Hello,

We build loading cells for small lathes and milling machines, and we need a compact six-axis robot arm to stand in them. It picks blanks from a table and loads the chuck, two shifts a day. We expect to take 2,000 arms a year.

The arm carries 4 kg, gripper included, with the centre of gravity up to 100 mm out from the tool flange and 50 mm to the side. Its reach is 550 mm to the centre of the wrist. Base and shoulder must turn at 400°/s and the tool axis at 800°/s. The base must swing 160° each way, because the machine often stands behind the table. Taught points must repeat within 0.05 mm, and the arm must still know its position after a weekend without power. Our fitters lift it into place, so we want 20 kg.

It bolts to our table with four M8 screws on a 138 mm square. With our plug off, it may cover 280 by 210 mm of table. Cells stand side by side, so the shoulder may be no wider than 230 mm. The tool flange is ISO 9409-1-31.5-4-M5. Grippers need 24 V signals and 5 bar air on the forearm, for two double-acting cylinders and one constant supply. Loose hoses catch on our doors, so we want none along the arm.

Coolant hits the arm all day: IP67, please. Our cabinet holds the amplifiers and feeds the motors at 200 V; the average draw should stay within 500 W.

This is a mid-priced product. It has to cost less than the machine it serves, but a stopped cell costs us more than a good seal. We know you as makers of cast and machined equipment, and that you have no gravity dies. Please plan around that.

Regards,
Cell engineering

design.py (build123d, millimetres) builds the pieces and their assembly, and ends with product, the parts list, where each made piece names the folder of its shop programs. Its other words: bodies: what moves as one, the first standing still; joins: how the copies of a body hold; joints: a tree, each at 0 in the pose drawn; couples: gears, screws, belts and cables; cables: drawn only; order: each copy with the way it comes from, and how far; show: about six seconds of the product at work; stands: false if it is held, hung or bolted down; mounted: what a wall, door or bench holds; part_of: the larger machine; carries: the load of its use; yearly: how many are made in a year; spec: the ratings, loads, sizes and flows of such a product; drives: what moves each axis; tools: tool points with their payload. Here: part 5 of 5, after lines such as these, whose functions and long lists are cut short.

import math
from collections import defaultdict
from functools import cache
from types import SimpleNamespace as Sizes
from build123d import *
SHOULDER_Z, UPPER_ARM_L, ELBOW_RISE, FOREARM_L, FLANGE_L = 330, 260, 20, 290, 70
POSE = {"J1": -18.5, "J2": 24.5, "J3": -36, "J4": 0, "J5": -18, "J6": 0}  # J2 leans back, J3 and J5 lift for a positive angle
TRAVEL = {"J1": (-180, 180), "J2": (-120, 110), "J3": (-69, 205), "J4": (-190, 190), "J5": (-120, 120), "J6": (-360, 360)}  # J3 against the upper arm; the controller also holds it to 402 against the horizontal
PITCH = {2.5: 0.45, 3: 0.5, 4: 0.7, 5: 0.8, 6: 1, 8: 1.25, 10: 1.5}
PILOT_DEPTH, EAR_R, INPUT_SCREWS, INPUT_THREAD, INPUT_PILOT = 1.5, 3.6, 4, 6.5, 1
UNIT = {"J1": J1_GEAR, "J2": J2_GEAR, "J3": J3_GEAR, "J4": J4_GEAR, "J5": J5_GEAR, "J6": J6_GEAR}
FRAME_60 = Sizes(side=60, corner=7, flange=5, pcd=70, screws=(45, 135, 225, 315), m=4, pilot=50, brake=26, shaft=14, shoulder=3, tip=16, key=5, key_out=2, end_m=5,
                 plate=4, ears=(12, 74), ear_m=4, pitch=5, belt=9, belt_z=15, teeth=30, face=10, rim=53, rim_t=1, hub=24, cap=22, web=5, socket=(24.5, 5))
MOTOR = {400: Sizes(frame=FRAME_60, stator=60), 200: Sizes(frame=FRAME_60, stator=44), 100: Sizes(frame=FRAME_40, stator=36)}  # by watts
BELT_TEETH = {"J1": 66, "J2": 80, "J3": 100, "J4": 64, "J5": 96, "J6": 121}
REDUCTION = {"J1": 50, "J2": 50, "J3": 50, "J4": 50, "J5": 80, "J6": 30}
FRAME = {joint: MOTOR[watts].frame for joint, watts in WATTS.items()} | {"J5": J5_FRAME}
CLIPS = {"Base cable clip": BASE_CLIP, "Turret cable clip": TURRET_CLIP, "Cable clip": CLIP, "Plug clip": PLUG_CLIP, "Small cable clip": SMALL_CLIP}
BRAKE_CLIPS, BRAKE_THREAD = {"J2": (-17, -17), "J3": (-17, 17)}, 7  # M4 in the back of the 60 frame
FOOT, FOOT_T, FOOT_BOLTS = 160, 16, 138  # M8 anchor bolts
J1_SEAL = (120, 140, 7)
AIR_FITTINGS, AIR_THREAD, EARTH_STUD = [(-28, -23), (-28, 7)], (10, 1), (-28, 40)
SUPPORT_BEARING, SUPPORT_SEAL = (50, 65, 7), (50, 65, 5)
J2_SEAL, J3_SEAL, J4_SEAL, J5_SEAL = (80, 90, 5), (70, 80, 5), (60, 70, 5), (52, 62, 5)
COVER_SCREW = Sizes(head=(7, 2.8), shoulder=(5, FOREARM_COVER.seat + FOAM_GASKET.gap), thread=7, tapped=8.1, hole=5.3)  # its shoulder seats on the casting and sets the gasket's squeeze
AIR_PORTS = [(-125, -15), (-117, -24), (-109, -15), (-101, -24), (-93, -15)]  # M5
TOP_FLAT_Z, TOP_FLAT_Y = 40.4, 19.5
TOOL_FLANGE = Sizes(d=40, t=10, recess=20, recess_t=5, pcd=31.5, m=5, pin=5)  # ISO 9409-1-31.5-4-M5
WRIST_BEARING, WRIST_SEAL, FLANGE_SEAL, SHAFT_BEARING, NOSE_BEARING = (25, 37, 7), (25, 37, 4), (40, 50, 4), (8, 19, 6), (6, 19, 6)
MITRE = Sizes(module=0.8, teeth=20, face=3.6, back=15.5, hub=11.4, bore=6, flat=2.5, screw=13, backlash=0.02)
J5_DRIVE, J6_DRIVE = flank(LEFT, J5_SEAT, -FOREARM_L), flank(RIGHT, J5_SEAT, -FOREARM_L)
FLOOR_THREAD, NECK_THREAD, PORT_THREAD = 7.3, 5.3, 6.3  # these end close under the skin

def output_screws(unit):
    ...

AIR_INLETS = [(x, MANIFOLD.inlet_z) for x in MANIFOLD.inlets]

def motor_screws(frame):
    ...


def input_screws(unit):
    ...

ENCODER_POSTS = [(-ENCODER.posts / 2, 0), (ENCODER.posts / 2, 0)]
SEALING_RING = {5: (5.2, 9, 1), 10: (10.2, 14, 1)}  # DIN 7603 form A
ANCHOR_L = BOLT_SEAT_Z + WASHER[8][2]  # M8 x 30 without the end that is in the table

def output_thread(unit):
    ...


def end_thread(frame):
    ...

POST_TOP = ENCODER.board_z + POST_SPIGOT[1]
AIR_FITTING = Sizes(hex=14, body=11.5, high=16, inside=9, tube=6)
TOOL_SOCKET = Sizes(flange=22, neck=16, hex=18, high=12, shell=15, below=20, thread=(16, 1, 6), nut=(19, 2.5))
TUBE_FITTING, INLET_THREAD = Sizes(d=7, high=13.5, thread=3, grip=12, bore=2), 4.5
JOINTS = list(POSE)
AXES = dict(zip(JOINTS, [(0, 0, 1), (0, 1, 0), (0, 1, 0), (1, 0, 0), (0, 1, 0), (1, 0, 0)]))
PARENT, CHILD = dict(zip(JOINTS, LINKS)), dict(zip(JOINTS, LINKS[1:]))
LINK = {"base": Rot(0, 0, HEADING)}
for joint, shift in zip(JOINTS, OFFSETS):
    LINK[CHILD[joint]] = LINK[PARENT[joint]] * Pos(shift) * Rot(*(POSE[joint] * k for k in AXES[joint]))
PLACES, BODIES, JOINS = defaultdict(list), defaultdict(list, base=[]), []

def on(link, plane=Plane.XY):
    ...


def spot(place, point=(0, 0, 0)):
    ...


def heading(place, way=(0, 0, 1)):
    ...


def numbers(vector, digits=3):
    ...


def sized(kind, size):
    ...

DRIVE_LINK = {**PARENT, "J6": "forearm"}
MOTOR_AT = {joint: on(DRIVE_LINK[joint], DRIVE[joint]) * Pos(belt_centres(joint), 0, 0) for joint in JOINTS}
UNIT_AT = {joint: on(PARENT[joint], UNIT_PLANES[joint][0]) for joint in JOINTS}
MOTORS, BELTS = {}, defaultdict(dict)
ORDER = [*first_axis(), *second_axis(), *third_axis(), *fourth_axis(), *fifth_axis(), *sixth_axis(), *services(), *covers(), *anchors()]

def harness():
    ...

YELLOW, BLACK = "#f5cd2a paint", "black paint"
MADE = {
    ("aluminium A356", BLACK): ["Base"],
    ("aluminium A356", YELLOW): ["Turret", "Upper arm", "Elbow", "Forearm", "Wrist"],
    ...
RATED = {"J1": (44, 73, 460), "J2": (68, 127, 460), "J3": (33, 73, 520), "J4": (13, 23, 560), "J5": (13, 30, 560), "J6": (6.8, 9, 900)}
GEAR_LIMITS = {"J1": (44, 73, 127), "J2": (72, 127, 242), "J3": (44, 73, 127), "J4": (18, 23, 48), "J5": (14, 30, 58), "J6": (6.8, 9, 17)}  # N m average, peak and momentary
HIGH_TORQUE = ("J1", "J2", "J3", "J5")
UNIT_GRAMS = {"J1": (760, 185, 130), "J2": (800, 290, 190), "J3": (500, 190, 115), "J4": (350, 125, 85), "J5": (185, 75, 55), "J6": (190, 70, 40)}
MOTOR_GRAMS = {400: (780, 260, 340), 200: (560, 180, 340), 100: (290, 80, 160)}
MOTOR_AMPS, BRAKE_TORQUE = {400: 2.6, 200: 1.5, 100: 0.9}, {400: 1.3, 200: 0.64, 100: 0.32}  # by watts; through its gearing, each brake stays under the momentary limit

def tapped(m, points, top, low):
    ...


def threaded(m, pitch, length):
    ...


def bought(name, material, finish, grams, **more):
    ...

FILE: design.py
def pieces():
    listed = {name: {"folder": name.lower().replace(" ", "_"), "material": material, "finish": finish} for (material, finish), names in MADE.items() for name in names}
    standards = {"Screw": "ISO4762", "Button screw": "ISO7380", "Sunk screw": "ISO10642", "Set screw": "ISO4026", "Washer": "ISO7089", "Dowel": "ISO2338"}
    for name in PLACES:
        kind, _, size = name.rpartition(" ")
        if kind in standards:
            listed[name] = {"bought": f"{standards[kind]} {size}", "finish": "stainless steel" if kind == "Button screw" else "zinc steel" if name == "Washer M8" else "blackened steel"}
        elif kind == "O-ring":
            listed[name] = {"bought": f"ORING {size}", "material": "rubber NBR", "finish": "black rubber"}
    for m, size in SEALING_RING.items():
        listed[f"Sealing ring M{m}"] = bought("flat sealing ring {} x {} x {}, soft aluminium".format(*size), "aluminium", "aluminium", round(0.0021 * (size[1] ** 2 - size[0] ** 2) * size[2], 2))
    for joint, unit in UNIT.items():
        frame = FRAME[joint]
        name = (f"strain wave reducer, size {unit.size}, {REDUCTION[joint]} to 1, {'high-torque ' * (joint in HIGH_TORQUE)}{unit.cup}-cup set, "
                + "{} N m average, {} peak, {} momentary, ".format(*GEAR_LIMITS[joint]) + f"crossed roller output bearing {unit.tilt} N m"
                + f", {'hollow' if unit.bore else 'solid'} input shaft on two ball bearings" * bool(unit.in_pcd) + ", sealed and greased for life" * (joint in JOINTS[:3]))
        threads = [], tapped(unit.out_m, output_screws(unit), unit.out, unit.out - output_thread(unit)), tapped(3, input_screws(unit) if unit.in_pcd else [], -unit.end, INPUT_THREAD - unit.end)
        for part, grams, holes in zip(("reducer housing", "flexspline", "wave generator"), UNIT_GRAMS[joint], threads):
            listed[f"{joint} {part}"] = bought(name, "steel", "steel", grams, threads=holes)
        length = frame.pitch * BELT_TEETH[joint]
        listed[f"{joint} belt"] = bought(f"timing belt round-tooth {frame.pitch} mm, {frame.belt} wide, endless, {length} long, {BELT_TEETH[joint]} teeth", "rubber", "black rubber",
                                         round(length * frame.belt * frame.pitch / 1400), flexible=True)
    for watts, motor in MOTOR.items():
        frame = motor.frame
        name = f"AC servo motor {watts} W, 200 V, {MOTOR_AMPS[watts]} A, 6500 rpm, frame {frame.side}, short keyed shaft, with 24 V spring brake {BRAKE_TORQUE[watts]} N m"
        threads = (tapped(frame.m, motor_screws(frame), 0, -frame.flange), tapped(frame.end_m, [(0, 0)], frame.tip, frame.tip - end_thread(frame)),
                   tapped(2.5, ENCODER_POSTS, POST_TOP, -1) + tapped(4, BRAKE_CLIPS.values(), 0, -BRAKE_THREAD) * (frame is FRAME_60))
        for part, finish, grams, holes in zip(("Stator", "Rotor", "Brake"), (BLACK, "steel", "dark grey paint"), MOTOR_GRAMS[watts], threads):
            listed[f"{part} {watts} W"] = bought(name, "steel", finish, grams, threads=holes)
    for size in (J1_SEAL, J2_SEAL, J3_SEAL, J4_SEAL, J5_SEAL, SUPPORT_SEAL, WRIST_SEAL, FLANGE_SEAL):
        listed[sized("Seal", size)] = bought("rotary shaft seal {} x {} x {}, type A, nbr".format(*size), "rubber", "black rubber", round(size[0] * size[2] / 25))
    for ring, grams in (("Outer ring", 30), ("Inner ring", 21)):
        listed[sized(ring, SUPPORT_BEARING)] = bought("thin section bearing 50 x 65 x 7, radial, 6.1 kN", "bearing steel", "ground steel", grams)
        for size, number in ((WRIST_BEARING, 6805), (SHAFT_BEARING, 698), (NOSE_BEARING, 626)):  # all sealed, the small ones with C3 clearance
            listed[sized(ring, size)] = {"bought": f"BEARING {number}"}
    for name, clip in CLIPS.items():
        listed[name] = bought(f"rubber-lined P-clip {clip.bore} mm, band {clip.w} wide, M4, zinc-plated", "steel", "zinc steel", round(1 + clip.bore / 5, 1))
    valves = "manifold with two 5/2 solenoid valves, 24 V 0.35 W, supply and exhaust M5, five face ports"
    return listed | {
        "Anchor bolt": bought("socket head anchor bolt M8, class 12.9, drawn down to the table", "steel", "blackened steel", 17, hosted=True, threads=threaded(8, PITCH[8], ANCHOR_L)),
        "Encoder magnet": bought("encoder magnet, NdFeB N35SH for 150 C, 6 x 2.5, magnetised across, in a brass cup with bore 6", "brass", "nickel", 1.6),
        "Compression limiter": bought("flanged compression limiter for M2.5, 2.7 x 5 x 2, flange 6.5 x 0.5", "brass", "brass", 0.35),
        "Cover screw": bought("low-head socket shoulder screw M4 x 7, shoulder 5 x 3, head 7 x 2.8", "steel", "blackened steel", 1.8,
                              threads=[{"male": True, "d": 4, "pitch": PITCH[4], "from": [0, 0, -COVER_SCREW.shoulder[1]], "to": [0, 0, -COVER_SCREW.shoulder[1] - COVER_SCREW.thread]}]),
        "Wave washer": bought("wave spring washer for bearing 626, 18.6 x 15.3 x 0.25, 25 N", "spring steel", "bright steel", 0.17, flexible=True),
        "Shim": bought("shim ring 6 x 8 x 0.5, from a set in steps of 0.02", "steel", "steel", 0.1),
        "Stop buffer": bought("urethane buffer 11 x 7.5, 70 Shore D", "TPU", "black rubber", 0.8),
        "Mitre gear": bought("mitre gear, module 0.8, 20 teeth, bore 6, hardened", "steel", "steel", 7,
                             threads=[{"male": False, "d": 3, "pitch": PITCH[3], "from": [MITRE.hub / 2, 0, MITRE.screw], "to": [MITRE.flat, 0, MITRE.screw]}]),
        "Nose cap": bought("sealing end cap 40 x 7, nbr", "rubber", YELLOW, 8),
        "Stop pad": bought("urethane bumper pad 10 x 5.5 x 2, 90 Shore A, self-adhesive", "TPU", "black rubber", 0.2),
        "Cell grommet": bought("push-in rubber sleeve for a 6 mm hole, bore 3.6, 6 long", "rubber", "black rubber", 0.2),
        "Cable tie": bought("cable tie 2.5 x 100, nylon, 80 N", "PA66", "white plastic", 0.3, flexible=True),
        "Base connector": bought("heavy-duty bulkhead connector, size 16 B, 72 poles in clip-in modules, 250 V 10 A, two latches, flange gasket", "aluminium", "grey paint", 190),
        "Air fitting": bought("push-in bulkhead fitting M10 x 1, 6 mm tube to 3.2 mm tube, 10 bar", "brass", "nickel", 14, threads=threaded(*AIR_THREAD, AIR_FITTING.inside)),
        "Earth tag": bought("ring terminal M4, bare", "copper", "tin", 1),
        "Tool socket": bought("circular connector, 12 poles, 24 V 2 A, front mount M16 x 1, with O-ring, dust cap and a wired tail", "brass", "nickel", 30, threads=threaded(*TOOL_SOCKET.thread)),
        "Line plug": bought("slim in-line plug and jack, 13 poles, 24 V 3 A, keyed and latching, 10 across", "PBT", "white plastic", 2.5),
        "Socket nut": bought("thin panel nut M16x1, hexagon 19, 2.5 thick, brass", "brass", "nickel", 2.4,
                             threads=[{"male": False, "d": TOOL_SOCKET.thread[0], "pitch": TOOL_SOCKET.thread[1], "from": [0, 0, 0], "to": [0, 0, TOOL_SOCKET.nut[1]]}]),
        "Valve manifold": bought(valves, "aluminium", "aluminium", 18, threads=tapped(5, AIR_INLETS, 0, INLET_THREAD)),
        "Tube fitting": bought("push-in fitting M5 for 3.2 mm tube, round body with hexagon socket and gasket, 10 bar", "brass", "nickel", 2.4, threads=threaded(5, PITCH[5], TUBE_FITTING.thread)),
        "Valve": bought(valves, "PBT-GF30", "grey plastic", 12),
        "Cell holder": bought("battery holder 4 x AA with spring contacts, leads and a 0.1 A resettable fuse, 6 V", "PP", "black plastic", 14),
        "Cell": {"bought": "CELL AA"},
    }


def hinge(name, link, body, place, axis, **more):
    return {"name": name, "type": "hinge", "on": link, "moves": body, "at": numbers(place.position), "axis": numbers(axis, 6), **more}


def hinges():
    axis = {joint: heading(LINK[PARENT[joint]], AXES[joint]) for joint in JOINTS}
    return ([hinge(joint, PARENT[joint], CHILD[joint], UNIT_AT[joint] if joint in ("J1", "J4", "J6") else LINK[CHILD[joint]], axis[joint], range=[end - POSE[joint] for end in TRAVEL[joint]]) for joint in JOINTS]
            + [hinge(f"{joint} input", PARENT[joint], f"{joint} input", UNIT_AT[joint], axis[joint]) for joint in JOINTS]
            + [hinge("cross shaft", "wrist", "cross shaft", on("forearm", J6_DRIVE), axis["J5"])]  # it runs in the forearm's stub, but its turn counts against the wrist
            + [hinge(f"{joint} rotor", DRIVE_LINK[joint], f"{joint} rotor", MOTOR_AT[joint], axis["J5" if joint == "J6" else joint]) for joint in JOINTS])


def couples():
    # The J6 motor also turns with J5, by the ratio of its belt; the controller adds that share
    return ([{"follows": f"{joint} input", "drive": joint, "ratio": -REDUCTION[joint], "between": [f"{joint} wave generator-1", f"{joint} flexspline-1"], "unit": True} for joint in JOINTS]
            + [{"follows": "cross shaft", "drive": "J6 input", "ratio": 1, "between": ["Mitre gear-1", "Mitre gear-2"]}]
            + [{"follows": f"{joint} rotor", "drive": "cross shaft" if joint == "J6" else f"{joint} input", "between": [BELTS[joint]["driver"], BELTS[joint]["driven"]], "belt": BELTS[joint]["belt"]} for joint in JOINTS])


def air_flow(inlet, outlet):
    return {"of": "air", "bar": 5, "in": numbers(inlet), "out": numbers(outlet), "bore": 1.8}


def move(seconds, *angles):
    return {"move": {joint: angle - POSE[joint] for joint, angle in zip(JOINTS, angles)}, "seconds": seconds}


product = {
    "name": "Six-axis robot arm, 4 kg",
    "yearly": 2000,
    "pieces": pieces(),
    "bodies": dict(BODIES),
    "joins": JOINS,
    "joints": hinges(),
    "couples": couples(),
    "drives": [{"joint": joint, "by": MOTORS[joint], "rated": rated, "peak": peak, "speed": speed, "brake": True, **({"with": "J5"} if joint == "J6" else {})} for joint, (rated, peak, speed) in RATED.items()],
    "carries": [{"on": ["Tool flange-1"], "newtons": 40}],
    "tools": [{"on": "Tool flange-1", "at": numbers(spot(LINK["flange"], (-FLANGE_L, 0, 0))), "payload_kg": 4}],
    # Rails; all but back-up and air come from the controller's cabinet, which fuses each, through the base connector (10 A a pole):
    #   motors    200 V three-phase from six amplifiers; 2.6 A (J1, J2), 1.5 A (J3), 0.9 A (J4 to J6), three times that at peak; one black lead each, 0.3 mm2 cores for 300 V
    #   brakes    24 V, 1.6 A in all, from the brake relay; two more cores in each black lead. At the cabinet's stop button the amplifiers brake within the peak torques, then their contactor and this relay open
    #   encoders  5 V, 0.4 A in all, and an RS-485 pair each to the servo card; one grey lead each
    #   back-up   6 V, 0.1 mA from four AA cells through their holder's fuse, for the encoders' turn counters while the 5 V is off; the red and black wires meet the six grey leads at the connector
    #   tool      24 V, 0.7 A, six inputs and four outputs of the I/O card; one grey lead to the in-line plug in the forearm and its tail to the tool socket, from which two outputs go on to the valves, each by a red wire and back to 0 V by a black one
    #   earth     the green wire bonds the rear plate and base; each black lead's earth core bonds its motor, and through its bare seat the link that carries it
    #   air       5 bar; one blue tube brings it to the valves and the first port, the other takes the valves' exhaust out at the base; each valve has two of the other M5 ports
    "cables": harness(),
    "order": ORDER,
    "show": [move(1, -70, -35, 5, 0, -60, 0), move(0.7, -70, -65, 10, 0, -35, 90), move(0.7, -70, -20, 15, 0, -85, 90),
             move(1.5, 115, -10, 25, 90, -60, -180), move(0.9, 115, -50, 60, 0, -10, -90), move(1.4, *POSE.values())],
    "stands": False,
    "part_of": "robot cell, on whose table it is bolted",
    "mounted": ["Base-1"],
    "spec": {"grams": 20000, "ip": 67, "volts": 200, "watts": 500, "mates": [["Base-1", f"holes {FOOT_BOLTS}"], ["Tool flange-1", f"PCD {TOOL_FLANGE.pcd}"]],
             # The air passes each base fitting, then a blue tube; the supply goes on through its push-in fitting, manifold and forearm to the first port
             "flows": [air_flow(spot(place, (0, 0, AIR_FITTING.high - 1)), spot(place, (0, 0, 1 - AIR_FITTING.inside))) for place in PLACES["Air fitting"]]
             + [air_flow(spot(PLACES["Tube fitting"][0], (0, 0, TUBE_FITTING.high - 1)), spot(LINK["forearm"], (*AIR_PORTS[0], TOP_FLAT_Z - PORT_THREAD)))]},
}
